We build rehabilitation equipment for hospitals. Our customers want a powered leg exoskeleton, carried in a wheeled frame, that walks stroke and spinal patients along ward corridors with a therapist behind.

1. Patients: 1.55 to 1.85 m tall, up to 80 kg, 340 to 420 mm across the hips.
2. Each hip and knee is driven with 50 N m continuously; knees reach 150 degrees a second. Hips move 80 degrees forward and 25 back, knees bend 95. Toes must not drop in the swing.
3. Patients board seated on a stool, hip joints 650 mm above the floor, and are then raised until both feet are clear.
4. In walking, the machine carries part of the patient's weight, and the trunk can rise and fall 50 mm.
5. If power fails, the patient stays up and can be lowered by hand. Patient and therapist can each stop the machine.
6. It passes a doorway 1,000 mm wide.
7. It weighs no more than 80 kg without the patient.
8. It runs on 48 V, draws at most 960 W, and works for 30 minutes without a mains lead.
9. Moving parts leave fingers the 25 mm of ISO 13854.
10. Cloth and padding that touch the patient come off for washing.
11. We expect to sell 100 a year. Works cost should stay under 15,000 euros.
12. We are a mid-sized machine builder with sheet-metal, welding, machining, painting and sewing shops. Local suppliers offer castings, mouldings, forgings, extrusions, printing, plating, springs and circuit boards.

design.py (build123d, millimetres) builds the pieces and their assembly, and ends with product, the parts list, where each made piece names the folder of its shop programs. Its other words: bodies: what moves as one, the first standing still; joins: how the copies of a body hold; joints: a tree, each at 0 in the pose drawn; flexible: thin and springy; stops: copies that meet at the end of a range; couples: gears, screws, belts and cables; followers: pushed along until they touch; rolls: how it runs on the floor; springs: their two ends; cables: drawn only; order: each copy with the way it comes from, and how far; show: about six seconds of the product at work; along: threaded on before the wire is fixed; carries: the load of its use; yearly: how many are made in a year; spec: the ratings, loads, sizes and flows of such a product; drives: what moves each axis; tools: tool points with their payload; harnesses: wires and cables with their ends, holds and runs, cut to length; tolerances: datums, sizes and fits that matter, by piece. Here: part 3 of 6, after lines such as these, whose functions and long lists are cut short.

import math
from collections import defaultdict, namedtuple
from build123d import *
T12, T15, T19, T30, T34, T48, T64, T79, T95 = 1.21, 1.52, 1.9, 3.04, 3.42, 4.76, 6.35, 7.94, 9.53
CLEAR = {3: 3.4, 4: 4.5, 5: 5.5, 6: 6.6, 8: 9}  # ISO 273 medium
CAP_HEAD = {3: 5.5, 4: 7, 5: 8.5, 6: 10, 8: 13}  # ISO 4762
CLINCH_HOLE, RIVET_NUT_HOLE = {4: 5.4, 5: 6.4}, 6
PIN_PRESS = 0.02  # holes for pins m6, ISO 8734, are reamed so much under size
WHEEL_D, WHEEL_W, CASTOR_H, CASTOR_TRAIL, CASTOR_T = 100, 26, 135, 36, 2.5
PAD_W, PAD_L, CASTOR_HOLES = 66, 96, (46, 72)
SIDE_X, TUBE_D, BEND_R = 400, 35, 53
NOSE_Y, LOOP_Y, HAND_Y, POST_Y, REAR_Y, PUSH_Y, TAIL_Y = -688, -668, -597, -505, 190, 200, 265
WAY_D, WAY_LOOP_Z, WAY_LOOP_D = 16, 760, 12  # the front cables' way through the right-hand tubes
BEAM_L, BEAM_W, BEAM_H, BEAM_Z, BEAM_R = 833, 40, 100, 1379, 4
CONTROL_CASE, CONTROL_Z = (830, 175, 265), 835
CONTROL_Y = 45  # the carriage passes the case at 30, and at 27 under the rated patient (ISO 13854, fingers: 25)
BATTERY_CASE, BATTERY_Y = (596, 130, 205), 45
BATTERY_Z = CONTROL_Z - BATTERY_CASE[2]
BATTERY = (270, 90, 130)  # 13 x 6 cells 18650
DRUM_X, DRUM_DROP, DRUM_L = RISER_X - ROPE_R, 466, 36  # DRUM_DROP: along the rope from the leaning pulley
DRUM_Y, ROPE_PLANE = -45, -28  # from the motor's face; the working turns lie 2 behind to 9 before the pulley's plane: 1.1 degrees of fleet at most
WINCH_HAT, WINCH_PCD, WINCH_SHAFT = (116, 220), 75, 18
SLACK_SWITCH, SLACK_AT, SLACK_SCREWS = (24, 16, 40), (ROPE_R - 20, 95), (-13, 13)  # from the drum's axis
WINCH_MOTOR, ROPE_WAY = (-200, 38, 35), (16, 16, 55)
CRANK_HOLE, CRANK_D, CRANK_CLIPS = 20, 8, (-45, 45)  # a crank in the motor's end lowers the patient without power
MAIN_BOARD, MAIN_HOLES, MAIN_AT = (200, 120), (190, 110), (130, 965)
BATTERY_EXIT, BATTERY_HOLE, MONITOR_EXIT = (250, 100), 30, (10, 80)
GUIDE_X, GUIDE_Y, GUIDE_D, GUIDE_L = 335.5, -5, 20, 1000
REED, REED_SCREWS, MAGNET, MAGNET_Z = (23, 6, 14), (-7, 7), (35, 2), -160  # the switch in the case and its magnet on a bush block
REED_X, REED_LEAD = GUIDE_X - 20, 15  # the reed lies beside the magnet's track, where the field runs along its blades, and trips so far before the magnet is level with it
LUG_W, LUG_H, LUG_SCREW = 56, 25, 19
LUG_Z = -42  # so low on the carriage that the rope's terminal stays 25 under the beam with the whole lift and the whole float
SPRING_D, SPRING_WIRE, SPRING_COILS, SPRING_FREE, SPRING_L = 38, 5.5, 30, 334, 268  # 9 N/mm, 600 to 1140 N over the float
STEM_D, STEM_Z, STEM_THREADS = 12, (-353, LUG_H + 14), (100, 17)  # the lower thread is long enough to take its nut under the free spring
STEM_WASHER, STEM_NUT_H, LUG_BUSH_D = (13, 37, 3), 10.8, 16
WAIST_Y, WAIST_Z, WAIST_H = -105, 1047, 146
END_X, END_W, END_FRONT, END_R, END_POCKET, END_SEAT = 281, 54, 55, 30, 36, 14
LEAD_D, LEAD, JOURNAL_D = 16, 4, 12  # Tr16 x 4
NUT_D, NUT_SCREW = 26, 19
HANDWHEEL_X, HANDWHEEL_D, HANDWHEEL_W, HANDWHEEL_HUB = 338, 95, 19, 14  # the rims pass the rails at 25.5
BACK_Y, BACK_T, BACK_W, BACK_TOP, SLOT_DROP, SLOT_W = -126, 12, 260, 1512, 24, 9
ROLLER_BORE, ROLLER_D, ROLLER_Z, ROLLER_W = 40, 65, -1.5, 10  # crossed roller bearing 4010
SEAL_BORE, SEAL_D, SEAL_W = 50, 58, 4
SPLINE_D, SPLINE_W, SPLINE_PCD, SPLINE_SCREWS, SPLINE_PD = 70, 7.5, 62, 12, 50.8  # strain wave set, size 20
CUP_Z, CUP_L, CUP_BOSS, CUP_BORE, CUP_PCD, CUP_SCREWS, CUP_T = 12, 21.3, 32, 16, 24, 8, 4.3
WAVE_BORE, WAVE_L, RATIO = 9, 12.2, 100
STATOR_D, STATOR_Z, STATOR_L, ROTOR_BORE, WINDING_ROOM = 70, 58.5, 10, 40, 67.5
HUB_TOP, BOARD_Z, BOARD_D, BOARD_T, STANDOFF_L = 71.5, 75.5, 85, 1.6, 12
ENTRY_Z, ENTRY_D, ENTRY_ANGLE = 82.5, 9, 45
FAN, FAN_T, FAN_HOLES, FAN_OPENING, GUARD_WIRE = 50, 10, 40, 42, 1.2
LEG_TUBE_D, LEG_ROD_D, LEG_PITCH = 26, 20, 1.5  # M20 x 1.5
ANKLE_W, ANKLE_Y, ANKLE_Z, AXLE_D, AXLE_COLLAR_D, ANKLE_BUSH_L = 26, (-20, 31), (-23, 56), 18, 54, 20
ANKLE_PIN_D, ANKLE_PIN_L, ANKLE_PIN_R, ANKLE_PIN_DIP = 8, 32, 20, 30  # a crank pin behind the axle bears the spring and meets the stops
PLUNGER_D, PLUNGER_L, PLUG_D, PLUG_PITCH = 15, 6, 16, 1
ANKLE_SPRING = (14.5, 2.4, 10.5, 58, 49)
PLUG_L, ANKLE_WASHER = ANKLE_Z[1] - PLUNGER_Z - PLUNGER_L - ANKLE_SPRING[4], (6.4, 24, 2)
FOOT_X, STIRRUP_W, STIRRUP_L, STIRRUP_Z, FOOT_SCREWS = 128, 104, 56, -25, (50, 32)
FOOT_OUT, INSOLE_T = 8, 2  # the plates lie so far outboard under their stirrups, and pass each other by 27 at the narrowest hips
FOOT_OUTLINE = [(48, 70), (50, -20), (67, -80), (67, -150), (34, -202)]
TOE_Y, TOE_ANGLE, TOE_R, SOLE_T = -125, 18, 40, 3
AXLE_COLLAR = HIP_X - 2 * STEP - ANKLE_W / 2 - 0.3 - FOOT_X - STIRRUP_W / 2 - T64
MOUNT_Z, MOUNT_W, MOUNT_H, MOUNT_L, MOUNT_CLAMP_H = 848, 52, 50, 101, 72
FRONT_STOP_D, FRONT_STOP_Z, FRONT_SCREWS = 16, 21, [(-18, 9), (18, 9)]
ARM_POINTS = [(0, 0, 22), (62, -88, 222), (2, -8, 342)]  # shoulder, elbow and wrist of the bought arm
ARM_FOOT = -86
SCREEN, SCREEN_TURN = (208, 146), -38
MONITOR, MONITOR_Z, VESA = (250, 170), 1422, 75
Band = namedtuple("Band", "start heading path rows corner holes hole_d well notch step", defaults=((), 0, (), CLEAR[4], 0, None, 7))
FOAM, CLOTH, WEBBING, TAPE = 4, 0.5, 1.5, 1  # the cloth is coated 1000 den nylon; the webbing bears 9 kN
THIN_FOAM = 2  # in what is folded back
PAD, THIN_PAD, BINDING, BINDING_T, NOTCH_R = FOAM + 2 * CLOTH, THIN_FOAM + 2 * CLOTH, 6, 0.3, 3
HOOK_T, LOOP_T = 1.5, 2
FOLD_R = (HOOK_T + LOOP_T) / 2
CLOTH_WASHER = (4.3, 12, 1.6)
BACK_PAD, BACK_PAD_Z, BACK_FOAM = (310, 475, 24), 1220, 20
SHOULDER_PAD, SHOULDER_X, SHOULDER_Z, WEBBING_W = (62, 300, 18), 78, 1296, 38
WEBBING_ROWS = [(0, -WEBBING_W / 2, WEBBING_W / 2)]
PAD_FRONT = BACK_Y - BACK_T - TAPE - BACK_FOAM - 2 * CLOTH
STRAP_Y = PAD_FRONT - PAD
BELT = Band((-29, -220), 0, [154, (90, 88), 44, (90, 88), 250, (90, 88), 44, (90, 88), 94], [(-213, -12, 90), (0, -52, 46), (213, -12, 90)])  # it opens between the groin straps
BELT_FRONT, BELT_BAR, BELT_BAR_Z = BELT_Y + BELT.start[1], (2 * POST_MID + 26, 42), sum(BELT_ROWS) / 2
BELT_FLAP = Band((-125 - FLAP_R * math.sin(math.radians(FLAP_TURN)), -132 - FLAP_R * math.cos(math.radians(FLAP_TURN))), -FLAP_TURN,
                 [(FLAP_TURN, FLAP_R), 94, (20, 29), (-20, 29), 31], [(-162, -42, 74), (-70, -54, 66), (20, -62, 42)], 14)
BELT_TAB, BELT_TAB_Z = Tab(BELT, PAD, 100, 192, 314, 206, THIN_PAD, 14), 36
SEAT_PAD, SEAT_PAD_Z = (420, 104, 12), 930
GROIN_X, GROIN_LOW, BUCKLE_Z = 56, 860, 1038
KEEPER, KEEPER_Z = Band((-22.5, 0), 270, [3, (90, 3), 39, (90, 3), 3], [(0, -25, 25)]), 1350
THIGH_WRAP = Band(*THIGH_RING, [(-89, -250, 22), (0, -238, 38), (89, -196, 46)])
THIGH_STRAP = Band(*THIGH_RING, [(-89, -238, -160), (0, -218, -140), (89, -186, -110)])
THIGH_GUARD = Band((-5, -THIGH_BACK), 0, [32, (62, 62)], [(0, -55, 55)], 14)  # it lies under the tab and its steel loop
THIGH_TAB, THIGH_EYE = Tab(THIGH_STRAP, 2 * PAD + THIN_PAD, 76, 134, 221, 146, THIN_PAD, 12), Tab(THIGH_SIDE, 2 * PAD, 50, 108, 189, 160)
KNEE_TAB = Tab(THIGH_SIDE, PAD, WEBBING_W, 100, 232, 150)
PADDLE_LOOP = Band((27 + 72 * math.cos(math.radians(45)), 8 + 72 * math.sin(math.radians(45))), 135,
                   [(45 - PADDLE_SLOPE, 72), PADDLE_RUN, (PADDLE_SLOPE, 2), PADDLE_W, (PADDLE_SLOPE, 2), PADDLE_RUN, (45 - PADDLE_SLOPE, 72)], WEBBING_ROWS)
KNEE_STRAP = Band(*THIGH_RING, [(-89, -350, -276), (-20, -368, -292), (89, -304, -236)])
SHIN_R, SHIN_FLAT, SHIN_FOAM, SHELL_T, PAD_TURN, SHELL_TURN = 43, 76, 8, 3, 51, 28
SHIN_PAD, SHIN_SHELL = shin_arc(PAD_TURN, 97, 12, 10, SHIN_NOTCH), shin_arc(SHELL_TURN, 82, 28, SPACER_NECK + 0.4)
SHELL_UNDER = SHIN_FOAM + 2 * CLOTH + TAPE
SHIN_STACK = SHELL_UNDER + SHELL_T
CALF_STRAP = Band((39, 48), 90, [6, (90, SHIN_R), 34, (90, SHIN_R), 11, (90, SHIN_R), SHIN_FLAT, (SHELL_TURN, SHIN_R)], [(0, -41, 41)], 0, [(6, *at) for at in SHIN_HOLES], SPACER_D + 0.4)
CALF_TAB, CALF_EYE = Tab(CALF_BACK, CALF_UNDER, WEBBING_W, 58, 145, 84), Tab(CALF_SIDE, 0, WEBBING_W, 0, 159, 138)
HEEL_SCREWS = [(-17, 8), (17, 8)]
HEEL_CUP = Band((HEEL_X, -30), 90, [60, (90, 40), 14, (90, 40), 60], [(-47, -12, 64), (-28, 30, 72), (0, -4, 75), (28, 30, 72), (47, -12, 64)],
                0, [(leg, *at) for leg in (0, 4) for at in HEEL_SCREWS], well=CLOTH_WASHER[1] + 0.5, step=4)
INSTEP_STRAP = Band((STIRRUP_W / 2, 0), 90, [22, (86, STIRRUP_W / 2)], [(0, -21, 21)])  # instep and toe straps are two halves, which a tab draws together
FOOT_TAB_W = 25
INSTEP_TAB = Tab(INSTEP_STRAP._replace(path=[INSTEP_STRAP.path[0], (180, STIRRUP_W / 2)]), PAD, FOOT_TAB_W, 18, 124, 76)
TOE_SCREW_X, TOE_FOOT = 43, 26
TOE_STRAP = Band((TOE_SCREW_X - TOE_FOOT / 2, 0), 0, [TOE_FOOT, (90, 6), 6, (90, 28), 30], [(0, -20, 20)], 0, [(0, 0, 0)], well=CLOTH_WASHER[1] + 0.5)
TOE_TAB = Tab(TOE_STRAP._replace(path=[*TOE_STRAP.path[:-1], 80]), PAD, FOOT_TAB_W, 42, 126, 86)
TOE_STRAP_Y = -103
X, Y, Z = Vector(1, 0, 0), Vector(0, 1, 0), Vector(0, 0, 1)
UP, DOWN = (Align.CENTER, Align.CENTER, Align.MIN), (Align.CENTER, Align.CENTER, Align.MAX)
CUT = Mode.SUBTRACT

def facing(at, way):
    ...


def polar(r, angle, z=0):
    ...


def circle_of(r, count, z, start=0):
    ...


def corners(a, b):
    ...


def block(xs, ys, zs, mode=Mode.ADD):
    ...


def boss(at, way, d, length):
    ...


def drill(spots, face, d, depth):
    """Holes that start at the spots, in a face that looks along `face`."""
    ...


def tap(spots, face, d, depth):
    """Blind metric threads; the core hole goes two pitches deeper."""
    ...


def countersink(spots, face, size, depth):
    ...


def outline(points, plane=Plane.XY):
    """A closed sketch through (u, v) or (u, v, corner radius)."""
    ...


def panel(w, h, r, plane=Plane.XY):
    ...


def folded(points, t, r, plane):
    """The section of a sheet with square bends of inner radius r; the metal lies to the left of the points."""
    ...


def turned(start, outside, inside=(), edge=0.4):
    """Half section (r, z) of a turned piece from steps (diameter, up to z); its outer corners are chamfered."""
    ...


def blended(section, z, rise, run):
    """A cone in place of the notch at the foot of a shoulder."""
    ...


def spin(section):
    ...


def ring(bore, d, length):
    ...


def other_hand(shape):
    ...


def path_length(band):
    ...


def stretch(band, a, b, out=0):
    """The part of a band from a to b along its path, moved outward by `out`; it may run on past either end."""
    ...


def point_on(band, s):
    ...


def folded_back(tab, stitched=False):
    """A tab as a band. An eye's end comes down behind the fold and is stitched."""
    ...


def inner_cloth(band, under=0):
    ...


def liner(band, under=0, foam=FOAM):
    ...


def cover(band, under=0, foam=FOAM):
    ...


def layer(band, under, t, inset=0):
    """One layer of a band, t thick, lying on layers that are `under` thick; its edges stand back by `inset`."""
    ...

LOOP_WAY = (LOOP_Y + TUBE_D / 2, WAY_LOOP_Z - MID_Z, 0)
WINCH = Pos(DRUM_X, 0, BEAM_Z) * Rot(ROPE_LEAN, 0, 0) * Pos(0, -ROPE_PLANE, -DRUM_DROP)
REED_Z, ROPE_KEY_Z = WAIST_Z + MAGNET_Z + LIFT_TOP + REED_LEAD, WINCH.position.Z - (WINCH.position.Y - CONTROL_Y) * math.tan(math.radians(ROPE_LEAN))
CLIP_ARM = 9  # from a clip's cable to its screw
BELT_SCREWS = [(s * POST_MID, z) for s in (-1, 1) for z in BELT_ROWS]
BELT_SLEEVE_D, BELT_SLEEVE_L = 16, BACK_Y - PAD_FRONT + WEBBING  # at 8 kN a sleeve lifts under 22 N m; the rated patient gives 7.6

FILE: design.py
AXLE_END, STIRRUP_HOLE = AXLE_COLLAR + ANKLE_W + 0.6, AXLE_D
AXLE = blended(turned(-T64, [(STIRRUP_HOLE - 0.2, 0), (AXLE_COLLAR_D, AXLE_COLLAR), (AXLE_D - 0.04, AXLE_END)]), AXLE_COLLAR, 0.8, 2.8)


def make_ankle_axle():
    with BuildPart() as part:
        spin(AXLE)
        tap([(0, 0, AXLE_END)], Z, 6, 12)
        drill([(0, -ANKLE_PIN_R, AXLE_COLLAR)], Z, ANKLE_PIN_D - PIN_PRESS, AXLE_COLLAR)
    return part.part


PLUNGER = turned(0, [(PLUNGER_D - 0.06, PLUNGER_L), (8.5, PLUNGER_L + 10)], edge=0.2)


def make_ankle_plunger():
    with BuildPart() as part:
        spin(PLUNGER)
    return part.part


def make_ankle_spring():
    d, wire, _, _, length = ANKLE_SPRING
    return ring(d - 2 * wire, d, length)


def make_lift_spring():
    return ring(SPRING_D - 2 * SPRING_WIRE, SPRING_D, SPRING_L)

def make_stirrup():
    x, low, w = STIRRUP_W / 2 + T64, STIRRUP_Z - T64, STIRRUP_L / 2
    with BuildPart() as part:
        extrude(folded([(-x, 24), (-x, low), (x, low), (x, 24)], T64, 12, Plane.XZ), w, both=True)
        fillet(part.edges().filter_by(Axis.X).group_by(Axis.Z)[-1], 18)
        drill([(x, 0, 0)], X, STIRRUP_HOLE, T64)
        drill([(u + FOOT_OUT, v, low) for u, v in corners(*FOOT_SCREWS)], -Z, 4, T64)
        for s in (-1, 1):
            drill([(s * x, y, z) for y, z in HEEL_SCREWS], X * s, 4, T64)
    return part.part


def foot_layer(under, t):
    """Plate or sole: flat to TOE_Y, then turned up. The plate's top lies on z = 0."""
    (heel, back), waist, (wide, ball), (_, corner), (tip, front) = FOOT_OUTLINE
    hinge, level = Axis((0, TOE_Y, TOE_R), -X), Plane.XY.offset(-under)
    used = TOE_R * math.radians(TOE_ANGLE)
    rear = [(wide, TOE_Y), (wide, ball, 60), (*waist, 60), (heel, back, 36)]
    toe = [(wide, TOE_Y), (wide, corner + used, 30), (tip, front + used, 26)]
    rear, toe = [outline(half + [(-p[0], *p[1:]) for p in half[::-1]], level) for half in (rear, toe)]
    with BuildPart() as part:
        extrude(rear, t, dir=-Z)
        revolve(part.faces().sort_by(Axis.Y)[0], hinge, TOE_ANGLE)
        extrude(toe.rotate(hinge, TOE_ANGLE), t, dir=(-Z).rotate(Axis.X, -TOE_ANGLE))
    return part.part


def make_foot_plate():
    with BuildPart() as part:
        add(foot_layer(0, T34))
        countersink([(x, y, -T34) for x, y in corners(*FOOT_SCREWS)], -Z, 4, T34)
        drill([(s * TOE_SCREW_X, TOE_STRAP_Y, 0) for s in (-1, 1)], Z, 4, T34)
    return part.part


def make_sole():
    return foot_layer(T34, SOLE_T)


STIRRUP_ROOM, TOE_ROOM, FOOT_REACH = STIRRUP_L / 2 + 0.3, [TOE_STRAP_Y + s * (TOE_STRAP.rows[0][2] + 1) for s in (-1, 1)], 250


def filler(way):
    """Brings the plate level with the stirrup's web, behind it (1) or before it (-1)."""
    with BuildPart() as part:
        add(foot_layer(-T64, T64))
        split(bisect_by=Plane(Y * way * STIRRUP_ROOM, z_dir=Y * way))
    return part.part


def make_heel_filler():
    return filler(1)


def make_fore_filler():
    with BuildPart() as part:
        add(filler(-1))
        for s in (-1, 1):
            block((s * (TOE_STRAP.start[0] - 1), s * FOOT_REACH), TOE_ROOM, (0, T64), CUT)
    return part.part


def make_left_insole():
    """One face from heel to toe. It is not glued over the toe straps' screws, and lifts there."""
    with BuildPart() as part:
        add(foot_layer(-T64 - INSOLE_T, INSOLE_T))
        for s in (-1, 1):
            block((s * (STIRRUP_W / 2 - 12) - FOOT_OUT, s * FOOT_REACH), (-STIRRUP_ROOM, STIRRUP_ROOM), (T64, T64 + INSOLE_T), CUT)
            block((s * (TOE_SCREW_X + TOE_FOOT / 2 + 2), s * FOOT_REACH), TOE_ROOM, (T64, T64 + INSOLE_T), CUT)
    return part.part


def make_right_insole():
    return other_hand(make_left_insole())


# ---------------------------------------------------------------- Pads, wraps and straps

def pad(size, t):
    with BuildPart() as part:
        extrude(panel(*size), t)
    return part.part


def pad_binding(size, foam):
    (w, h, r), t = size, foam + 2 * CLOTH
    with BuildPart() as part:
        for inset, proud, mode in ((-BINDING_T, BINDING_T, Mode.ADD), (BINDING, BINDING_T, CUT), (0, 0, CUT)):
            extrude(panel(w - 2 * inset, h - 2 * inset, r - inset, Plane.XY.offset(-proud)), t + 2 * proud, mode=mode)
    return part.part


def back_pad(t):
    with BuildPart() as part:
        add(pad(BACK_PAD, t))
        drill([(x, z - BACK_PAD_Z, 0) for x, z in BELT_SCREWS], -Z, BELT_SLEEVE_D + 0.2, t)
    return part.part


def make_back_pad_inner_cloth():
    return back_pad(CLOTH)


def make_back_pad_liner():
    return back_pad(BACK_FOAM)


def make_back_pad_cover():
    return back_pad(CLOTH)


def make_seat_pad_inner_cloth():
    return pad(SEAT_PAD, CLOTH)


def make_seat_pad_liner():
    return pad(SEAT_PAD, FOAM)


def make_seat_pad_cover():
    return pad(SEAT_PAD, CLOTH)


def make_shoulder_pad_inner_cloth():
    return pad(SHOULDER_PAD, CLOTH)


def make_shoulder_pad_liner():
    return pad(SHOULDER_PAD, FOAM)


def make_shoulder_pad_cover():
    return pad(SHOULDER_PAD, CLOTH)


STRAP_LEAN, STRAP_R = 28, 30
STRAP_SLOPE = (BACK_Y - BACK_T / 2 - STRAP_Y - BACK_T / 2 * math.cos(math.radians(STRAP_LEAN)) - STRAP_R * (1 - math.cos(math.radians(STRAP_LEAN)))) / math.sin(math.radians(STRAP_LEAN))
STRAP_FACE, SLOT_TOP = Vector(polar(1, 180 - STRAP_LEAN)), SLOT_W / 2 - SLOT_DROP
TAIL_FOLD = (BACK_T / 2 - WEBBING - 2.1 - SLOT_TOP * STRAP_FACE.Y) / STRAP_FACE.X - BACK_T / 2
TAIL_END = Vector(TAIL_FOLD, SLOT_TOP) + STRAP_FACE * 2 - Z.cross(STRAP_FACE) * 14
SHOULDER_STRAP = Band(tuple(TAIL_END)[:2], 270 - STRAP_LEAN,
                      [14, (90 + STRAP_LEAN, 2), -TAIL_FOLD - 2, (90, 2), -SLOT_TOP, (180 - STRAP_LEAN, BACK_T / 2), STRAP_SLOPE, (STRAP_LEAN, STRAP_R), 292, (-180, 2 * WEBBING), 285], WEBBING_ROWS)


def make_shoulder_strap():
    """Its tail goes through the back plate's slot and is bar-tacked to the strap. Unfolded, 650 reach over the shoulder to a loop on the belt."""
    return layer(SHOULDER_STRAP, 0, WEBBING)


GROIN_R, GROIN_TURN, GROIN_NECK, BAR_JOG = 20, 80, 7, T48 - 0.1
JOG = 2 * FOLD_R - 0.1  # behind a fold, one layer steps over to lie on the other
JOG_BENDS, JOG_L = [(60, JOG), (-60, JOG)], 2 * JOG * math.sin(math.radians(60))
GROIN_RUN = (PAD_FRONT - WEBBING - BELT_FRONT - 2 * (FOLD_R + WEBBING) - 2 * GROIN_R * (2 - math.cos(math.radians(GROIN_TURN)))) / math.sin(math.radians(GROIN_TURN))
GROIN_DROP = BUCKLE_Z - GROIN_NECK - GROIN_RUN * math.cos(math.radians(GROIN_TURN)) - GROIN_R * (1 + 2 * math.sin(math.radians(GROIN_TURN))) - GROIN_LOW
GROIN_STRAP = Band((BELT_FRONT + JOG, BUCKLE_Z - GROIN_NECK - JOG_L - 12), 90,
                   [12, *JOG_BENDS, GROIN_NECK, (-180, FOLD_R + WEBBING), GROIN_NECK, (GROIN_TURN, GROIN_R), GROIN_RUN, (-GROIN_TURN, GROIN_R), GROIN_DROP, (180, GROIN_R),
                    BELT_BAR_Z + BELT_BAR[1] / 2 - GROIN_LOW - GROIN_R, (180, T48 / 2), BELT_BAR[1], (60, BAR_JOG), (-60, BAR_JOG), 60], WEBBING_ROWS)


def make_groin_strap():
    """From its buckle on the belt's front, under the patient, and round the belt bar, below which it is box-stitched to itself."""
    return layer(GROIN_STRAP, 0, WEBBING)


EYE_L, LINK_L = 20, 50
WEBBING_EYE = Band((EYE_L, FOLD_R), 180, [EYE_L, (180, FOLD_R), *JOG_BENDS, EYE_L - JOG_L], [(0, -FOOT_TAB_W / 2, FOOT_TAB_W / 2)])
BELT_LINK = Band((22 + JOG_L, FOLD_R - JOG), 180, [15, *JOG_BENDS[::-1], 7, (180, FOLD_R), LINK_L, (180, FOLD_R), *JOG_BENDS, 16], WEBBING_ROWS)


def make_webbing_eye():
    """Folded round a bar of a strap loop, which is the z axis, and sewn to the strap."""
    return layer(WEBBING_EYE, 0, WEBBING)


def make_belt_link():
    """Holds a groin strap's buckle and a shoulder strap's loop; it is box-stitched through the belt."""
    return layer(BELT_LINK, 0, WEBBING)


def make_strap_keeper():
    return layer(KEEPER, 0, WEBBING)


def make_instep_tab():
    return layer(folded_back(INSTEP_TAB), 0, WEBBING)


def make_toe_tab():
    return layer(folded_back(TOE_TAB), 0, WEBBING)


def make_knee_tab():
    return layer(folded_back(KNEE_TAB), 0, WEBBING)


def make_calf_tab():
    return layer(folded_back(CALF_TAB), 0, WEBBING)


def make_calf_eye():
    return layer(folded_back(CALF_EYE, stitched=True), 0, WEBBING)


def make_thigh_eye():
    return layer(folded_back(THIGH_EYE, stitched=True), 0, WEBBING)


def make_paddle_loop():
    return layer(PADDLE_LOOP, 0, WEBBING)


HANGER_STRAP, LINK_STRAP = (20, 128, 2), (WEBBING_W, 150, 2)


def make_hanger_strap():
    return pad(HANGER_STRAP, WEBBING)


def make_link_strap():
    return pad(LINK_STRAP, WEBBING)


def make_shin_shell():
    return layer(SHIN_SHELL, SHELL_UNDER, SHELL_T)


def make_belt_inner_cloth():
    return layer(*inner_cloth(BELT))


def make_belt_liner():
    return layer(*liner(BELT))


def make_belt_cover():
    return layer(*cover(BELT))


def make_belt_flap_inner_cloth():
    return layer(*inner_cloth(BELT_FLAP))


def make_belt_flap_liner():
    return layer(*liner(BELT_FLAP))


def make_belt_flap_cover():
    return layer(*cover(BELT_FLAP))


def make_belt_tab_inner_cloth():
    return layer(*inner_cloth(folded_back(BELT_TAB)))


def make_belt_tab_liner():
    return layer(*liner(folded_back(BELT_TAB), 0, THIN_FOAM))


def make_belt_tab_cover():
    return layer(*cover(folded_back(BELT_TAB), 0, THIN_FOAM))


def make_thigh_wrap_inner_cloth():
    return layer(*inner_cloth(THIGH_WRAP))


def make_thigh_wrap_liner():
    return layer(*liner(THIGH_WRAP))


def make_thigh_wrap_cover():
    return layer(*cover(THIGH_WRAP))


def make_thigh_strap_inner_cloth():
    return layer(*inner_cloth(THIGH_STRAP, PAD))


def make_thigh_strap_liner():
    return layer(*liner(THIGH_STRAP, PAD))


def make_thigh_strap_cover():
    return layer(*cover(THIGH_STRAP, PAD))


def make_thigh_guard_inner_cloth():
    return layer(*inner_cloth(THIGH_GUARD, 2 * PAD))


def make_thigh_guard_liner():
    return layer(*liner(THIGH_GUARD, 2 * PAD, THIN_FOAM))


def make_thigh_guard_cover():
    return layer(*cover(THIGH_GUARD, 2 * PAD, THIN_FOAM))


def make_thigh_tab_inner_cloth():
    return layer(*inner_cloth(folded_back(THIGH_TAB)))


def make_thigh_tab_liner():
    return layer(*liner(folded_back(THIGH_TAB), 0, THIN_FOAM))


def make_thigh_tab_cover():
    return layer(*cover(folded_back(THIGH_TAB), 0, THIN_FOAM))


def make_knee_strap_inner_cloth():
    return layer(*inner_cloth(KNEE_STRAP))


def make_knee_strap_liner():
    return layer(*liner(KNEE_STRAP))


def make_knee_strap_cover():
    return layer(*cover(KNEE_STRAP))


def make_shin_pad_inner_cloth():
    return layer(*inner_cloth(SHIN_PAD))


def make_shin_pad_liner():
    return layer(*liner(SHIN_PAD, 0, SHIN_FOAM))


def make_shin_pad_cover():
    return layer(*cover(SHIN_PAD, 0, SHIN_FOAM))


def make_calf_strap_inner_cloth():
    return layer(*inner_cloth(CALF_STRAP, SHIN_STACK))


def make_calf_strap_liner():
    return layer(*liner(CALF_STRAP, SHIN_STACK))


def make_calf_strap_cover():
    return layer(*cover(CALF_STRAP, SHIN_STACK))


def make_heel_cup_inner_cloth():
    return layer(*inner_cloth(HEEL_CUP))


def make_heel_cup_liner():
    return layer(*liner(HEEL_CUP))


def make_heel_cup_cover():
    return layer(*cover(HEEL_CUP))


def make_instep_strap_inner_cloth():
    return layer(*inner_cloth(INSTEP_STRAP))


def make_instep_strap_liner():
    return layer(*liner(INSTEP_STRAP))


def make_instep_strap_cover():
    return layer(*cover(INSTEP_STRAP))


def make_toe_strap_inner_cloth():
    return layer(*inner_cloth(TOE_STRAP))


def make_toe_strap_liner():
    return layer(*liner(TOE_STRAP))


def make_toe_strap_cover():
    return layer(*cover(TOE_STRAP))


# ---------------------------------------------------------------- Bought parts

BUTTON_HEAD = {3: (5.7, 1.65), 4: (7.6, 2.2), 5: (9.5, 2.75), 6: (10.5, 3.3), 8: (14, 4.4)}  # ISO 7380


def hexagon(flats, z):
    with BuildSketch(Plane.XY.offset(z)) as sketch:
        RegularPolygon(flats / 2, 6, major_radius=False)
    return sketch.sketch


def make_screw(standard, d, length):
    r, tip = d / 2, 0.12 * d
    if standard == "ISO4762":
        w = CAP_HEAD[d] / 2
        head, key = [(r, 0), (w, 0), (w, 0.9 * d), (0.9 * w, d), (0, d)], 0.8 * d
    elif standard == "ISO7380":
        w, h = BUTTON_HEAD[d][0] / 2, BUTTON_HEAD[d][1]
        head, key = [(r, 0), (w, 0), (w, 0.15 * h), (0.8 * w, 0.65 * h, d / 2), (0.42 * w, h), (0, h)], 0.62 * d
    elif standard == "ISO10642":
        head, key = [(r, -0.62 * d), (1.12 * d, 0), (0, 0)], 0.62 * d
    else:
        head, key = [(r, 0), (0, 0)], 0.5 * d
    with BuildPart() as part:
        spin([(0, -length), (r - tip, -length), (r, tip - length), *head])
        extrude(hexagon(key, head[-1][1]), -0.4 * d, mode=CUT)
    return part.part


def make_dowel(d, length):
    with BuildPart() as part:
        spin(turned(0, [(d, length)], edge=0.1 * d))
    return part.part


def hollow_shaft(bore, d, length):
    with BuildPart() as part:
        spin(turned(0, [(d, length)], [(bore, length)], 0.8))
    return part.part


def clinch_nut(d, body):
    """Of the hardened kind, which bites into stainless sheet."""
    with BuildPart() as part:
        spin(turned(-0.9, [(CLINCH_HOLE[d], 0), (body, 2)], [(d, 2)], 0))
    return part.part


RIVET_NUT_NECK, RIVET_NUT_L = 3.2, 7.7


def make_rivet_nut():
    r = RIVET_NUT_HOLE / 2
    with BuildPart() as part:
        spin([(2, -RIVET_NUT_L), (r, -RIVET_NUT_L), (r, -0.5), (r + 0.5, 0), (2.35, 0), (2.35, -RIVET_NUT_NECK), (2, -RIVET_NUT_NECK)])
    return part.part


def make_stem_nut():
    with BuildPart() as part:
        spin(turned(0, [(21, STEM_NUT_H)], edge=1.5))
        extrude(hexagon(18, 0), STEM_NUT_H, mode=Mode.INTERSECT)
        drill([(0, 0, 0)], -Z, STEM_D, STEM_NUT_H)
    return part.part


def make_dome_nut():
    with BuildPart() as part:
        spin([(0, 0), (4.75, 0), (4.75, 12, 4.5), (0, 12)])
        extrude(hexagon(10, 0), 4.8)
        drill([(0, 0, 0)], -Z, 6, 7.2)
    return part.part


def make_key(w, length, height=None):
    with BuildPart() as part:
        with BuildSketch():
            SlotOverall(length, w)
        extrude(amount=height or w)
    return part.part


def make_spring_plug():
    with BuildPart() as part:
        spin(turned(0, [(PLUG_D, PLUG_L)], edge=0.6))
        extrude(hexagon(8, PLUG_L), -4, mode=CUT)
    return part.part


def make_shaft_clip():
    with BuildPart() as part:
        add(ring(7, 14, 0.9))
        block((0, 8), (-2.9, 2.9), (0, 1), CUT)
    return part.part


def make_standoff():
    with BuildPart() as part:
        extrude(hexagon(5, 0), STANDOFF_L)
        boss((0, 0, 0), -Z, 3, 6)
        drill([(0, 0, STANDOFF_L)], Z, 3, 8)
    return part.part


def make_circular_spline():
    with BuildPart() as part:
        spin(turned(0, [(SPLINE_D, SPLINE_W)], [(SPLINE_PD + 0.1, SPLINE_W)], 0.7))
        drill(circle_of(SPLINE_PCD / 2, SPLINE_SCREWS, SPLINE_W), Z, 3.5, SPLINE_W)
    return part.part


def make_flexspline():
    r, t, low, b = 25.2, 0.6, -CUP_L, CUP_BOSS / 2
    with BuildPart() as part:
        spin([(CUP_BORE / 2, low), (b, low), (b, low + t / 2), (r - 4 * t, low + t / 2), (r - t / 2, low + 4 * t), (r - t / 2, -t), (r, 0), (r, SPLINE_W), (r - 1.5 * t, SPLINE_W),
              (r - 1.5 * t, low + 4.5 * t), (r - 4.5 * t, low + 1.5 * t), (b, low + 1.5 * t), (b, low + CUP_T), (CUP_BORE / 2, low + CUP_T)])
        drill(circle_of(CUP_PCD / 2, CUP_SCREWS, low), -Z, 3.5, CUP_T)
    return part.part


def make_wave_generator():
    with BuildPart() as part:
        spin(turned(0, [(48.3, SPLINE_W - 0.3), (20.9, WAVE_L)], [(WAVE_BORE, WAVE_L)], 0))
        block((-1.5, 1.5), (0, 5.9), (0, WAVE_L), CUT)
    return part.part


def make_stator():
    with BuildPart() as part:
        spin(turned(-5, [(STATOR_D - 4, 0), (STATOR_D, STATOR_L), (STATOR_D - 4, STATOR_L + 5)], [(53.6, 0), (51, STATOR_L), (53.6, STATOR_L + 5)], 0))
        with Locations((0, 0, -5), (0, 0, STATOR_L + 5)):
            with PolarLocations(30, 18):
                Box(9, 1, 7.5, mode=CUT)  # between the coils
    return part.part


def make_rotor():
    with BuildPart() as part:
        add(ring(ROTOR_BORE, 49.8, STATOR_L + 4))
        with PolarLocations(24.9, 20):
            Box(5.4, 0.5, STATOR_L + 4, align=UP, mode=CUT)  # between the magnets
    return part.part


def roller_track(gap):
    r, middle, half = 26 + gap, ROLLER_W / 2, 2.7
    return [(r, ROLLER_W), (r, middle + half), (r + half, middle), (r, middle - half), (r, 0)]


def make_output_bearing_outer_ring():
    with BuildPart() as part:
        spin([(ROLLER_D / 2, 0, 0.5), (ROLLER_D / 2, ROLLER_W, 0.5), *roller_track(0.02)])
    return part.part


def make_output_bearing_inner_ring():
    with BuildPart() as part:
        spin([(ROLLER_BORE / 2, 0, 0.5), (ROLLER_BORE / 2, ROLLER_W, 0.5), *roller_track(-0.02)])
    return part.part


def make_output_seal():
    with BuildPart() as part:
        a, b = SEAL_BORE / 2, SEAL_D / 2
        spin([(a + 0.8, 0), (b, 0), (b, SEAL_W), (b - 1, SEAL_W), (b - 1, 1), (a + 1.6, 1), (a + 0.7, 3.6), (a - 0.15, 3.2)])
    return part.part


def make_o_ring():
    with BuildPart() as part:
        Torus(SPLINE_D / 2 + 0.5, 0.5)
    return part.part


def make_fan():
    with BuildPart() as part:
        extrude(panel(FAN, FAN, 4), FAN_T)
        drill([(0, 0, FAN_T)], Z, FAN - 3, FAN_T)
        drill([(x, y, FAN_T) for x, y in corners(FAN_HOLES, FAN_HOLES)], Z, 3.4, FAN_T)
        boss((0, 0, 0), Z, FAN / 2, FAN_T - 0.5)
        with PolarLocations(18, 4):
            Box(13, 3, 1.5, align=UP)
        with Locations((0, 0, 5.8)):
            with PolarLocations(16.8, 7):
                Box(11, 10, 0.8, rotation=(38, 0, 0))
    return part.part


def make_fan_guard():
    with BuildPart() as part:
        with BuildSketch():
            for r in (22, 16, 10, 4):
                Circle(r + GUARD_WIRE / 2)
                Circle(r - GUARD_WIRE / 2, mode=CUT)
            for angle in (45, -45):
                Rectangle(FAN_HOLES * math.sqrt(2), GUARD_WIRE, rotation=angle)
            with Locations(*corners(FAN_HOLES, FAN_HOLES)):
                Circle(3.2)
                Circle(1.7, mode=CUT)
        extrude(amount=GUARD_WIRE)
    return part.part


CABLE_D, SCREEN_CABLE_D, STOP_CABLE_D, FRONT_BUNDLE_D = 6.4, 4.8, 3.8, 7.4


def cord_grip(wall, cable, hole=ENTRY_D):
    """Snaps into its hole; the flange lies on z = 0."""
    with BuildPart() as part:
        r, bore = hole / 2, cable / 2 + 0.05
        spin([(bore, -wall - 2), (r - 0.3, -wall - 2), (r + 0.4, -wall - 0.3), (r, -wall - 0.3), (r, 0), (r + 1.3, 0), (r + 1.3, 1.5), (r - 0.3, 5), (bore, 5)])
    return part.part


def make_battery_grommet():
    with BuildPart() as part:
        spin(turned(-T12 - 2.5, [(BATTERY_HOLE + 3, -T12), (BATTERY_HOLE, T12), (BATTERY_HOLE + 3, T12 + 2.5)], [(24, T12 + 2.5)], 0.5))
    return part.part


CLIP_RISE, CLIP_T = CABLE_D / 2 + 1.3, 2.4


def make_cable_clip():
    """The screw is the z axis; the cable runs along y, CLIP_ARM toward +x."""
    with BuildPart() as part:
        block((-5, CLIP_ARM), (-5, 5), (0, CLIP_T))
        boss((CLIP_ARM, -5, CLIP_RISE), Y, 2 * CLIP_RISE - 0.1, 10)
        drill([(CLIP_ARM, 5, CLIP_RISE)], Y, CABLE_D + 0.1, 10)
        drill([(0, 0, CLIP_T)], Z, 4.3, CLIP_T)
    return part.part


def make_tie_mount():
    """The cable runs along x."""
    with BuildPart() as part:
        extrude(panel(19, 19, 2), 1.5)
        block((-4, 4), (-2.5, 2.5), (0, TIE_MOUNT_H))
        block((-2.4, 2.4), (-2.5, 2.5), (1.5, 3.3), CUT)
    return part.part


TIE_MOUNT_H, STRAP_EYE, STRAP_Z, STRAP_TURN = 4.5, 38, -104, 60


def make_cable_strap():
    with BuildPart() as part:
        with BuildSketch():
            Circle(LEG_TUBE_D / 2 + 2.5)
            with Locations((STRAP_EYE / 2, 0)):
                Rectangle(STRAP_EYE, 5)
            with Locations((STRAP_EYE, 0)):
                Circle(CABLE_D / 2 + 2)
                Circle(CABLE_D / 2 + 0.05, mode=CUT)
            Circle(LEG_TUBE_D / 2, mode=CUT)
        extrude(amount=10, both=True)
    return part.part


def castor_plate():
    extrude(panel(PAD_W - 4, PAD_L - 6, 6), -CASTOR_T)
    drill([(x, y, 0) for x, y in corners(*CASTOR_HOLES)], Z, CLEAR[6], CASTOR_T)


HUB_W, WHEEL_Z = WHEEL_W + 3, WHEEL_D / 2 - CASTOR_H


def castor_legs(side, trail):
    for s in (-1, 1):
        extrude(outline(side, Plane.YZ.offset(s * HUB_W / 2)), CASTOR_T, dir=X * s)
        boss((s * HUB_W / 2, trail, WHEEL_Z), X * s, 12, CASTOR_T + 5)
    boss((-HUB_W / 2, trail, WHEEL_Z), X, 8, HUB_W)


def make_front_castor_bracket():
    with BuildPart() as part:
        castor_plate()
        castor_legs([(-28, -1), (-26, -58, 30), (0, WHEEL_Z - 24, 12), (26, -58, 30), (28, -1)], 0)
    return part.part


def make_rear_castor_plate():
    with BuildPart() as part:
        castor_plate()
        spin(turned(-19, [(30, -14.55), (12, -12), (54, -CASTOR_T)], edge=0))
    return part.part


def make_rear_castor_fork():
    w = HUB_W / 2 + CASTOR_T
    with BuildPart() as part:
        boss((0, 0, -12), -Z, 56, CASTOR_T)
        block((-w, w), (0, 50), (-12 - CASTOR_T, -12))
        castor_legs([(-22, -13), (-18, -34, 20), (CASTOR_TRAIL + 4, WHEEL_Z - 24, 11), (56, -50, 30), (50, -13)], CASTOR_TRAIL)
        extrude(outline([(46, -20), (70, -20), (96, -38), (94, -41), (69, -23), (46, -23)], Plane.YZ), HUB_W / 2, both=True)  # brake pedal
        drill([(0, 0, -12)], Z, 12.1, 3)
        drill([(0, 0, -14.5)], Z, 31, 5)
    return part.part


def make_wheel():
    r, w = WHEEL_D / 2, WHEEL_W / 2
    half = [(4.04, HUB_W / 2 - 0.2), (10, HUB_W / 2 - 0.2), (11, w - 4), (34, w - 3), (36, w), (r, w, 9)]
    with BuildPart() as part:
        spin(half + [(p[0], -p[1], *p[2:]) for p in half[::-1]])
    return part.part


def make_lead_screw():
    end = HANDWHEEL_X + HANDWHEEL_HUB
    with BuildPart() as part:
        spin(turned(-end, [(JOURNAL_D, -END_X), (LEAD_D, END_X), (JOURNAL_D, end)]))
        for s in (-1, 1):
            block((-6, 6), (5, 7), (s * HANDWHEEL_X, s * end), CUT)
    return part.part


def make_lead_nut():
    with BuildPart() as part:
        extrude(panel(28, 50, 10), -6)
        boss((0, 0, 0), Z, NUT_D, 24)
        drill([(0, 0, -6)], -Z, LEAD_D + 0.1, 30)
        drill([(0, s * NUT_SCREW, 0) for s in (-1, 1)], Z, CLEAR[5], 6)
    return part.part


def make_winch_motor():
    with BuildPart() as part:
        extrude(outline([(-50, -50, 14), (50, -50, 14), (50, 70, 8), (-50, 70, 8)], Plane.XZ), 76, dir=Y)
        boss((0, 0, 0), -Y, 50, 3)
        boss(WINCH_MOTOR, X, 74, 150)
        with BuildSketch(Plane(WINCH_MOTOR, z_dir=X)):
            RegularPolygon(3, 6, major_radius=False)
        extrude(amount=12, mode=CUT)
        drill([(0, -3, 0)], -Y, WINCH_SHAFT + 0.06, 60)
        drill([(0, 20, 0)], -Y, 60.2, 20.2)
        drill([(x, 0, z) for x, z, _ in circle_of(WINCH_PCD / 2, 4, 0, 45)], -Y, 6, 12)
    return part.part


CIRCLIP = (17, 1.2, 1.3)  # DIN 471, 18: groove diameter, thickness, groove width


def make_winch_shaft():
    out, (root, _, width) = DRUM_Y, CIRCLIP
    with BuildPart() as part:
        steps = [(WINCH_SHAFT, out - width), (root, out), (WINCH_SHAFT, out + DRUM_L), (24, -3.5), (WINCH_SHAFT, 20.1), (60, 40.1), (WINCH_SHAFT, 55)]
        revolve(outline(turned(out - 3, steps, edge=0)), Axis.Y)
        with BuildSketch(Plane((5.5, out + DRUM_L / 2, 0), x_dir=Y, z_dir=X)):
            SlotOverall(28, 6)
        extrude(amount=6, mode=CUT)
    return part.part


def make_circlip():
    r, t = CIRCLIP[0] / 2, CIRCLIP[1]
    with BuildPart() as part:
        with BuildSketch():
            with Locations((0, 0.5)):
                Circle(r + 1.9)
            with Locations((0, -r - 1)):
                Rectangle(11.6, r)
            Circle(r + 3.9, mode=Mode.INTERSECT)
            Circle(r, mode=CUT)
            with Locations((0, -r)):
                Rectangle(3.6, r, mode=CUT)
            with Locations((-3.8, -9.7), (3.8, -9.7)):
                Circle(1, mode=CUT)
        extrude(amount=t)
    return part.part


def make_slack_switch():
    """Its back lies on y = 0; the taut rope holds the roller in."""
    w, d, h = SLACK_SWITCH
    with BuildPart() as part:
        block((-w / 2, w / 2), (-d, 0), (-h / 2, h / 2))
        block((0, w / 2 + 3), (-d - 3, -d), (-5, 5))
        boss((w / 2, -d - 3, 0), -Y, 12, 19)
        boss((0, 0, 0), Y, ENTRY_D - 1, 8)
        drill([(0, 0, z) for z in SLACK_SCREWS], Y, 4, 9)
    return part.part


def make_top_switch():
    w, d, h = REED
    with BuildPart() as part:
        block((-w / 2, w / 2), (0, d), (-h / 2, h / 2))
        drill([(x, 0, 0) for x in REED_SCREWS], -Y, 3, d)
    return part.part


def make_top_magnet():
    with BuildPart() as part:
        Cylinder(MAGNET[0] / 2, MAGNET[1], align=UP)
    return part.part


def make_hand_crank():
    with BuildPart() as part:
        with BuildLine() as line:
            FilletPolyline((-85, 0), (85, 0), (85, -60), (150, -60), radius=14)
        with BuildSketch(Plane.YZ.offset(-85)):
            Circle(CRANK_D / 2)
        sweep(path=line.line)
        with BuildSketch(Plane.YZ.offset(-85)):
            RegularPolygon(2.95, 6, major_radius=False)
        extrude(amount=-12)
    return part.part


CRANK_RISE = 8


def make_crank_clip():
    with BuildPart() as part:
        extrude(panel(19, 19, 2), 1.5)
        block((-5, 5), (-5.5, 5.5), (0, CRANK_RISE + 4))
        drill([(5, 0, CRANK_RISE)], X, CRANK_D, 10)
        block((-5, 5), (-3.4, 3.4), (CRANK_RISE, CRANK_RISE + 4), CUT)
    return part.part

def make_hole_plug():
    r = CRANK_HOLE / 2
    with BuildPart() as part:
        spin([(0, 0), (r - 1.2, 0), (r - 1.2, -8.7), (r - 0.5, -8.7), (r + 0.4, -T15 - 0.5), (r, -T15), (r, 0), (r + 2, 0), (r + 2, 1.5, 1), (0, 1.5)])
        with PolarLocations(r, 6):
            Box(4, 2, 9, align=DOWN, mode=CUT)
    return part.part


TERMINAL_L = 36


def make_rope_terminal():
    with BuildPart() as part:
        spin(turned(0, [(24, 4), (9, TERMINAL_L)]))
        extrude(hexagon(18, 4), 15)
        drill([(0, 0, 0)], -Z, STEM_D, 15)
    return part.part


def make_battery():
    with BuildPart() as part:
        Box(*BATTERY, align=UP)
        fillet(part.edges(), 5)
    return part.part


def make_stop_button():
    with BuildPart() as part:
        spin([(0, -20), (11, -20), (11, 0), (14.75, 0), (14.75, 11), (9, 11), (9, 20), (20, 20), (20, 39, 9), (0, 39)])
    return part.part


def make_stop_contacts():
    with BuildPart() as part:
        boss((0, 0, 0), -Z, 29, 20)
        block((-19, 19), (-10, 10), (-45, -19))
        drill([(0, 0, 0)], Z, 22, 19)
    return part.part


def make_rocker_switch(tabs=(-3.5, 3.5)):
    with BuildPart() as part:
        block((-10.5, 10.5), (-7.5, 7.5), (0, 2))
        block((-9.5, 9.5), (-6.35, 6.35), (-11, 0))
        extrude(outline([(-8.3, 2), (8.3, 2), (8.3, 5.1), (0, 3), (-8.3, 3)], Plane.XZ), 5, both=True)
        for x in tabs:
            block((x - 0.4, x + 0.4), (-2.4, 2.4), (-17.1, -11))
    return part.part


def make_lift_switch():
    with BuildPart() as part:
        add(make_rocker_switch((-7, 0, 7)))
        extrude(outline([(-10.1, -T12 - 0.1), (-9.4, -7), (9.4, -7), (10.1, -T12 - 0.1)], Plane.XZ), 3, both=True)
    return part.part


def make_charge_socket():
    with BuildPart() as part:
        spin(turned(-11, [(16, 0), (19, 2), (15, 6)], [(0, -2), (12.5, 6)], 0))
    return part.part


def make_panel_nut():
    with BuildPart() as part:
        extrude(hexagon(19, 0), -3)
        drill([(0, 0, 0)], Z, 16, 3)
    return part.part


FRONT_STOP_L = 26


def make_front_stop():
    with BuildPart() as part:
        extrude(panel(22, 24, 3), 2)
        spin(turned(-FRONT_STOP_L, [(14, -10), (FRONT_STOP_D, 0), (15, 7)], edge=0.6))
    return part.part


LEG_SOCKET = (-9, 11)  # its back and its mouth


def make_leg_socket():
    with BuildPart() as part:
        spin(turned(LEG_SOCKET[0], [(16, 0), (15, LEG_SOCKET[1])], edge=0))
        extrude(hexagon(19, 0), 4)
    return part.part


def screen(size, hump, rise=0):
    """A tablet in its holder: the holder's back lies on z = 0, and the glass looks along +z."""
    extrude(panel(*hump, 8, Plane((0, rise, 0))), 12)
    extrude(panel(*size, 9, Plane((0, rise, 12))), 10)
    extrude(panel(size[0] - 22, size[1] - 20, 1, Plane((0, rise, 22))), -0.4, mode=CUT)


def make_patient_screen():
    with BuildPart() as part:
        screen(SCREEN, (110, 104), 10)
        for s in (-1, 1):  # the holder's jaws
            block((0, s * (SCREEN[0] / 2 + 3)), (-8, 28), (8, 12))
            block((s * SCREEN[0] / 2, s * (SCREEN[0] / 2 + 3)), (-8, 28), (8, 23))
        drill([(0, 0, 0)], -Z, 6, 9)
    return part.part


def make_therapist_screen():
    with BuildPart() as part:
        screen(MONITOR, (130, 110))
        drill([(x, y, 0) for x, y in corners(VESA, VESA)], -Z, 4, 9)
    return part.part


SCREEN_WAY, SCREEN_REACH = Y.rotate(Axis.Z, SCREEN_TURN), 36


def make_screen_arm():
    points = [Vector(p) for p in ARM_POINTS]
    with BuildPart() as part:
        spin(turned(-10, [(6, 0), (26, 6), (14, 16)], edge=0))
        for a, b in zip(points, points[1:]):
            boss(a, b - a, 23, (b - a).length)
        with Locations(points[0], points[2]):
            Sphere(14.5)
        across = (points[0] - points[1]).cross(points[2] - points[1]).normalized()
        boss(points[1] - across * 17, across, 36, 34)
        boss(points[1] - across * 20, across, 24, 40)
        for at, way in ((points[0], -X), (points[2], Z)):  # the ball joints' caps
            boss(at, way, 12, 16)
            boss(at + way * 16, way, 20, 4)
        boss(points[2], SCREEN_WAY, 16, SCREEN_REACH)
        boss(points[2] + SCREEN_WAY * (SCREEN_REACH - 6), SCREEN_WAY, 36, 6)
        boss(points[2], SCREEN_WAY, 6, SCREEN_REACH + 7)
    return part.part


def make_clamp_lever():
    with BuildPart() as part:
        spin(turned(-20, [(6, 0), (10, 4), (14, 20)]))
        extrude(outline([(0, 10.5), (45, 24.5, 2), (45, 30.5, 2), (0, 17.5)], Plane.XZ), 4.3, both=True)
    return part.part


def make_thumb_screw():
    with BuildPart() as part:
        spin(turned(0, [(5, 8), (10, 11), (18, 17)]))
    return part.part


LOOP_WIRE, LOOP_H, LOOP_SIZES = 3, 20, (FOOT_TAB_W, WEBBING_W, 76, 100)
HOOK_TAPE, BUCKLE_SPAN = (70, 38, 2), 50


def make_strap_loop(width):
    """One long bar is the z axis; the other lies toward -x."""
    span = LOOP_H - LOOP_WIRE
    with BuildPart() as part:
        path = panel(span, width + 2 * LOOP_WIRE, LOOP_WIRE, Plane((-span / 2, 0, 0), x_dir=X, z_dir=Y)).wire()
        with BuildSketch(Plane(path @ 0, z_dir=path % 0)):
            Circle(LOOP_WIRE / 2)
        sweep(path=path)
    return part.part


def tab_tape(tab, a, b, under, t):
    half = tab.width / 2 - (BINDING + 1 if tab.corner else 0)
    return layer(stretch(tab.band, a, b, tab.under)._replace(rows=[(0, -half, half)], corner=0), under, t)


def tab_loop(tab):
    return tab_tape(tab, tab.root + 2 + tab.corner / 2, tab.fold - LOOP_WIRE, tab.t, LOOP_T)


def tab_hook(tab):
    return tab_tape(tab, tab.end + 2 + tab.corner / 2, (tab.end + 3 * tab.fold) / 4, tab.t + LOOP_T, HOOK_T)


def strap_field(tab, length):
    """Loop tape on the strap, behind a tab's root."""
    return tab_tape(tab, tab.root - length, tab.root - 1, 0, LOOP_T)


def field(band, ends, under, t, inset=BINDING + 1):
    """Hook or loop tape between a band's bindings; places below 0 count from the band's end."""
    return layer(stretch(band, *[s % path_length(band) for s in ends])._replace(corner=0), under, t, inset)


THIGH_FIELD, FLAP_HOOK, SHOULDER_LOOP, SHOULDER_HOOK = (131, 204), (2, 128), (-275, -90), (-85, -5)
BELT_FIELDS = {"left": (44, 198), "right": (-139, -1)}


def make_buckle():
    """Lies on z = 0; the strap turns round the bar whose top is on y = 0."""
    with BuildPart() as part:
        extrude(panel(WEBBING_W + 12, BUCKLE_SPAN + 12, 5, Plane((0, BUCKLE_SPAN / 2, 0))), 3)
        extrude(panel(34, 26, 5, Plane((0, BUCKLE_SPAN / 2, 0))), 7)
        for y in (3, BUCKLE_SPAN - 3):
            extrude(panel(WEBBING_W + 2, 6, 0.9, Plane((0, y, 0))), 3, mode=CUT)
    return part.part


# ---------------------------------------------------------------- Places, bodies and order of assembly

places, bodies, joins, joints, stops, couples, followers, springs, drives = defaultdict(list), defaultdict(list), [], [], [], [], [], [], []
order, screw_sizes = [], {}
# Cap screws are of class 12.9, the others 10.9, all with a locking patch. So have the sense rods; the rope terminal takes threadlocker.
# Bought bushes, seals and pins are drawn at their nominal size; they are sold oversize for their press fit.
SCREW_NAMES = {"ISO4762": "Cap screw", "ISO7380": "Button screw", "ISO10642": "Countersunk screw", "ISO4026": "Set screw"}
CAP, BUTTON, SUNK, GRUB = SCREW_NAMES
SIDES = {"left": 1, "right": -1}
FLIP = {1: Location(), -1: Rot(0, 180, 0)}  # a piece that is alike above and below serves the right side upside down


def xyz(v):
    return [round(c, 4) + 0 for c in Vector(v)]


def spot(place, *p):
    return xyz((place * Pos(*p)).position)


def way(place, v):
    return (place * Pos(v)).position - place.position


def frame(at, x, z):
    return Plane(Vector(at), x_dir=x, z_dir=z).location


def copy(piece, body, place):
    places[piece].append(place)
    bodies[body].append(f"{piece}-{len(places[piece])}")
    return bodies[body][-1]


def step(steps, names, source, travel):
    steps.append({"put": names, "from": xyz(source), "travel": travel} if any("put" in s for s in steps) else {"put": names})


def put(steps, piece, body, place, source=Z, travel=40):
    """One step: a copy, or a list of copies, comes from `source`."""
    names = [copy(piece, body, p) for p in (place if isinstance(place, list) else [place])]
    step(steps, names, source, travel)
    return names if isinstance(place, list) else names[0]


def put_unit(steps, parts, source, travel=40):
    names = [copy(*part) for part in parts]
    step(steps, names, source, travel)
    return names


def put_group(steps, name, inner, source, travel):
    steps.append({"group": name, "steps": inner})
    step(steps, ["@" + name], source, travel)


def screws(steps, standard, d, length, body, place, spots, face, travel=None):
    piece = f"{SCREW_NAMES[standard]} M{d}x{length}"
    screw_sizes[piece] = (standard, d, length)
    return put(steps, piece, body, [place * facing(p, face) for p in spots], way(place, face), travel or length + 10)


def by_way_of(steps, *moves):
    """The last step's way in has several moves, here from its place outward."""
    steps[-1] = {"put": steps[-1]["put"], "path": [xyz(move) for move in moves]}


def join(how, a, *others):
    joins.extend([a, b, how] for b in others)


def joint(name, kind, on, moves, at, axis, travel=None, **more):
    joints.append({"name": name, "type": kind, "on": on, "moves": moves, "at": xyz(at), "axis": xyz(axis), **({"range": list(travel)} if travel else {}), **more})


def stop(name, at, a, b):
    stops.append({"joint": name, "at": at, "between": [a, b]})


def wrap(steps, piece, body, place):
    """A band that is wrapped round what is there."""
    steps.append({"put": [copy(piece, body, place)], "in_place": "wound"})
    return steps[-1]["put"][0]


def padded(steps, name, body, place, inward=False, foam=FOAM):
    """Gives the inner cloth and the cover; what is sewn to either is stitched through both."""
    sense = -1 if inward else 1
    inner, middle, outer = [(wrap if steps else put)(steps, f"{name} {part}", body, place) for part in ("inner cloth", "liner", "cover")[::sense]][::sense]
    join("glue" if foam > FOAM else "sew", middle, inner, outer)  # thick foam is laminated
    join("sew", wrap(steps, f"{name} binding", body, place), inner, outer)
    return inner, outer


def flat_pad(steps, name, place, foam=FOAM):
    inner, middle, outer = [put(steps, f"{name} {part}", "carriage", place * Pos(0, 0, z), way(place, Z)) for part, z in (("inner cloth", 0), ("liner", CLOTH), ("cover", CLOTH + foam))]
    join("glue" if foam > FOAM else "sew", middle, inner, outer)
    join("sew", wrap(steps, f"{name} binding", "carriage", place), inner, outer)
    return inner, outer


def fold_bar(at, tab):
    p, n = point_on(tab.band, tab.fold)
    return (at * Pos(p + n * (tab.under + tab.t + FOLD_R))).position


def fit_loop(steps, body, at, tab, far):
    """The steel loop in a tab's fold; its other bar lies at `far`."""
    near = fold_bar(at, tab)
    across = (far - near).normalized()
    return put(steps, f"Strap loop {tab.width}", body, frame(far, across, way(at, Z)), way(at, point_on(tab.band, tab.fold)[1]), 6)


def fit_short_eyes(steps, body, at, tab, strap):
    reach = math.sqrt((LOOP_H - LOOP_WIRE) ** 2 - (tab.t - WEBBING) ** 2) + EYE_L / 2
    p, n = point_on(stretch(tab.band, tab.fold, tab.fold + reach, tab.under + WEBBING + FOLD_R), reach)
    bar = at * frame(p - Z.cross(n) * EYE_L / 2, Z.cross(n), Z)
    loop = fit_loop(steps, body, at, tab, bar.position)
    for z in (-14, 14) if tab.width > 2 * FOOT_TAB_W else (0,):
        eye = wrap(steps, "Webbing eye", body, bar * Pos(0, 0, z))
        join("tie", eye, loop)
        join("sew", eye, strap)


def fit_long_eye(steps, name, body, at, eye, tab, strap):
    """Brings the loop across the strap's opening; the tab comes the other way."""
    loop = fit_loop(steps, body, at * FLIP[-1], tab, fold_bar(at, eye))
    webbing = wrap(steps, f"{name} eye", body, at)
    join("tie", webbing, loop)
    join("sew", webbing, strap)


def fit_tab(steps, name, body, at, tab, strap):
    """Only the root is sewn on; hook and loop lie on each other."""
    root, face = padded(steps, f"{name} tab", body, at) if tab.t == THIN_PAD else [wrap(steps, f"{name} tab", body, at)] * 2
    join("sew", root, strap)
    join("sew", face, *[wrap(steps, f"{name} tab {tape}", body, at) for tape in ("loop", "hook")])


def screw_cloth(steps, length, body, at, spots, face):
    """Screws whose washers clamp a cover to the metal under it; the spots lie on the cloth."""
    put(steps, "Cloth washer", body, [at * facing(p, face) for p in spots], way(at, face), 12)
    screws(steps, BUTTON, 4, length, body, at, [Vector(p) + face * CLOTH_WASHER[2] for p in spots], face)


WORLD, BEAM, WAIST = Location(), Pos(0, 0, BEAM_Z), Pos(0, WAIST_Y, WAIST_Z)
CONTROL, BATTERY_BOX = Pos(0, CONTROL_Y, CONTROL_Z), Pos(0, BATTERY_Y, BATTERY_Z)
SLACK = WINCH * Pos(SLACK_AT[0], -T30, SLACK_AT[1])
MAIN = frame((MAIN_AT[0], CONTROL_Y + 8, MAIN_AT[1]), -X, Y)
MOUNT = Pos(-SIDE_X, HAND_Y, MOUNT_Z)
PATIENT_SCREEN = MOUNT * Pos(0, ARM_FOOT, MOUNT_H) * frame(Vector(ARM_POINTS[2]) + SCREEN_WAY * SCREEN_REACH, Z.cross(SCREEN_WAY), SCREEN_WAY)
FRONT_STOP = MOUNT * frame((0, -MOUNT_L - T30, FRONT_STOP_Z), X, -Y)
THERAPIST_SCREEN = frame((0, BEAM_W / 2 + T15 + T48, MONITOR_Z), -X, Y)
LUG = Pos(0, GUIDE_Y, WAIST_Z + LUG_Z - LUG_H / 2)
TOP_SWITCH = Pos(REED_X, CONTROL_Y + T12, REED_Z)
LOOP_ENTRY = Vector(-SIDE_X, LOOP_WAY[0], WAY_LOOP_Z)
wheels = []
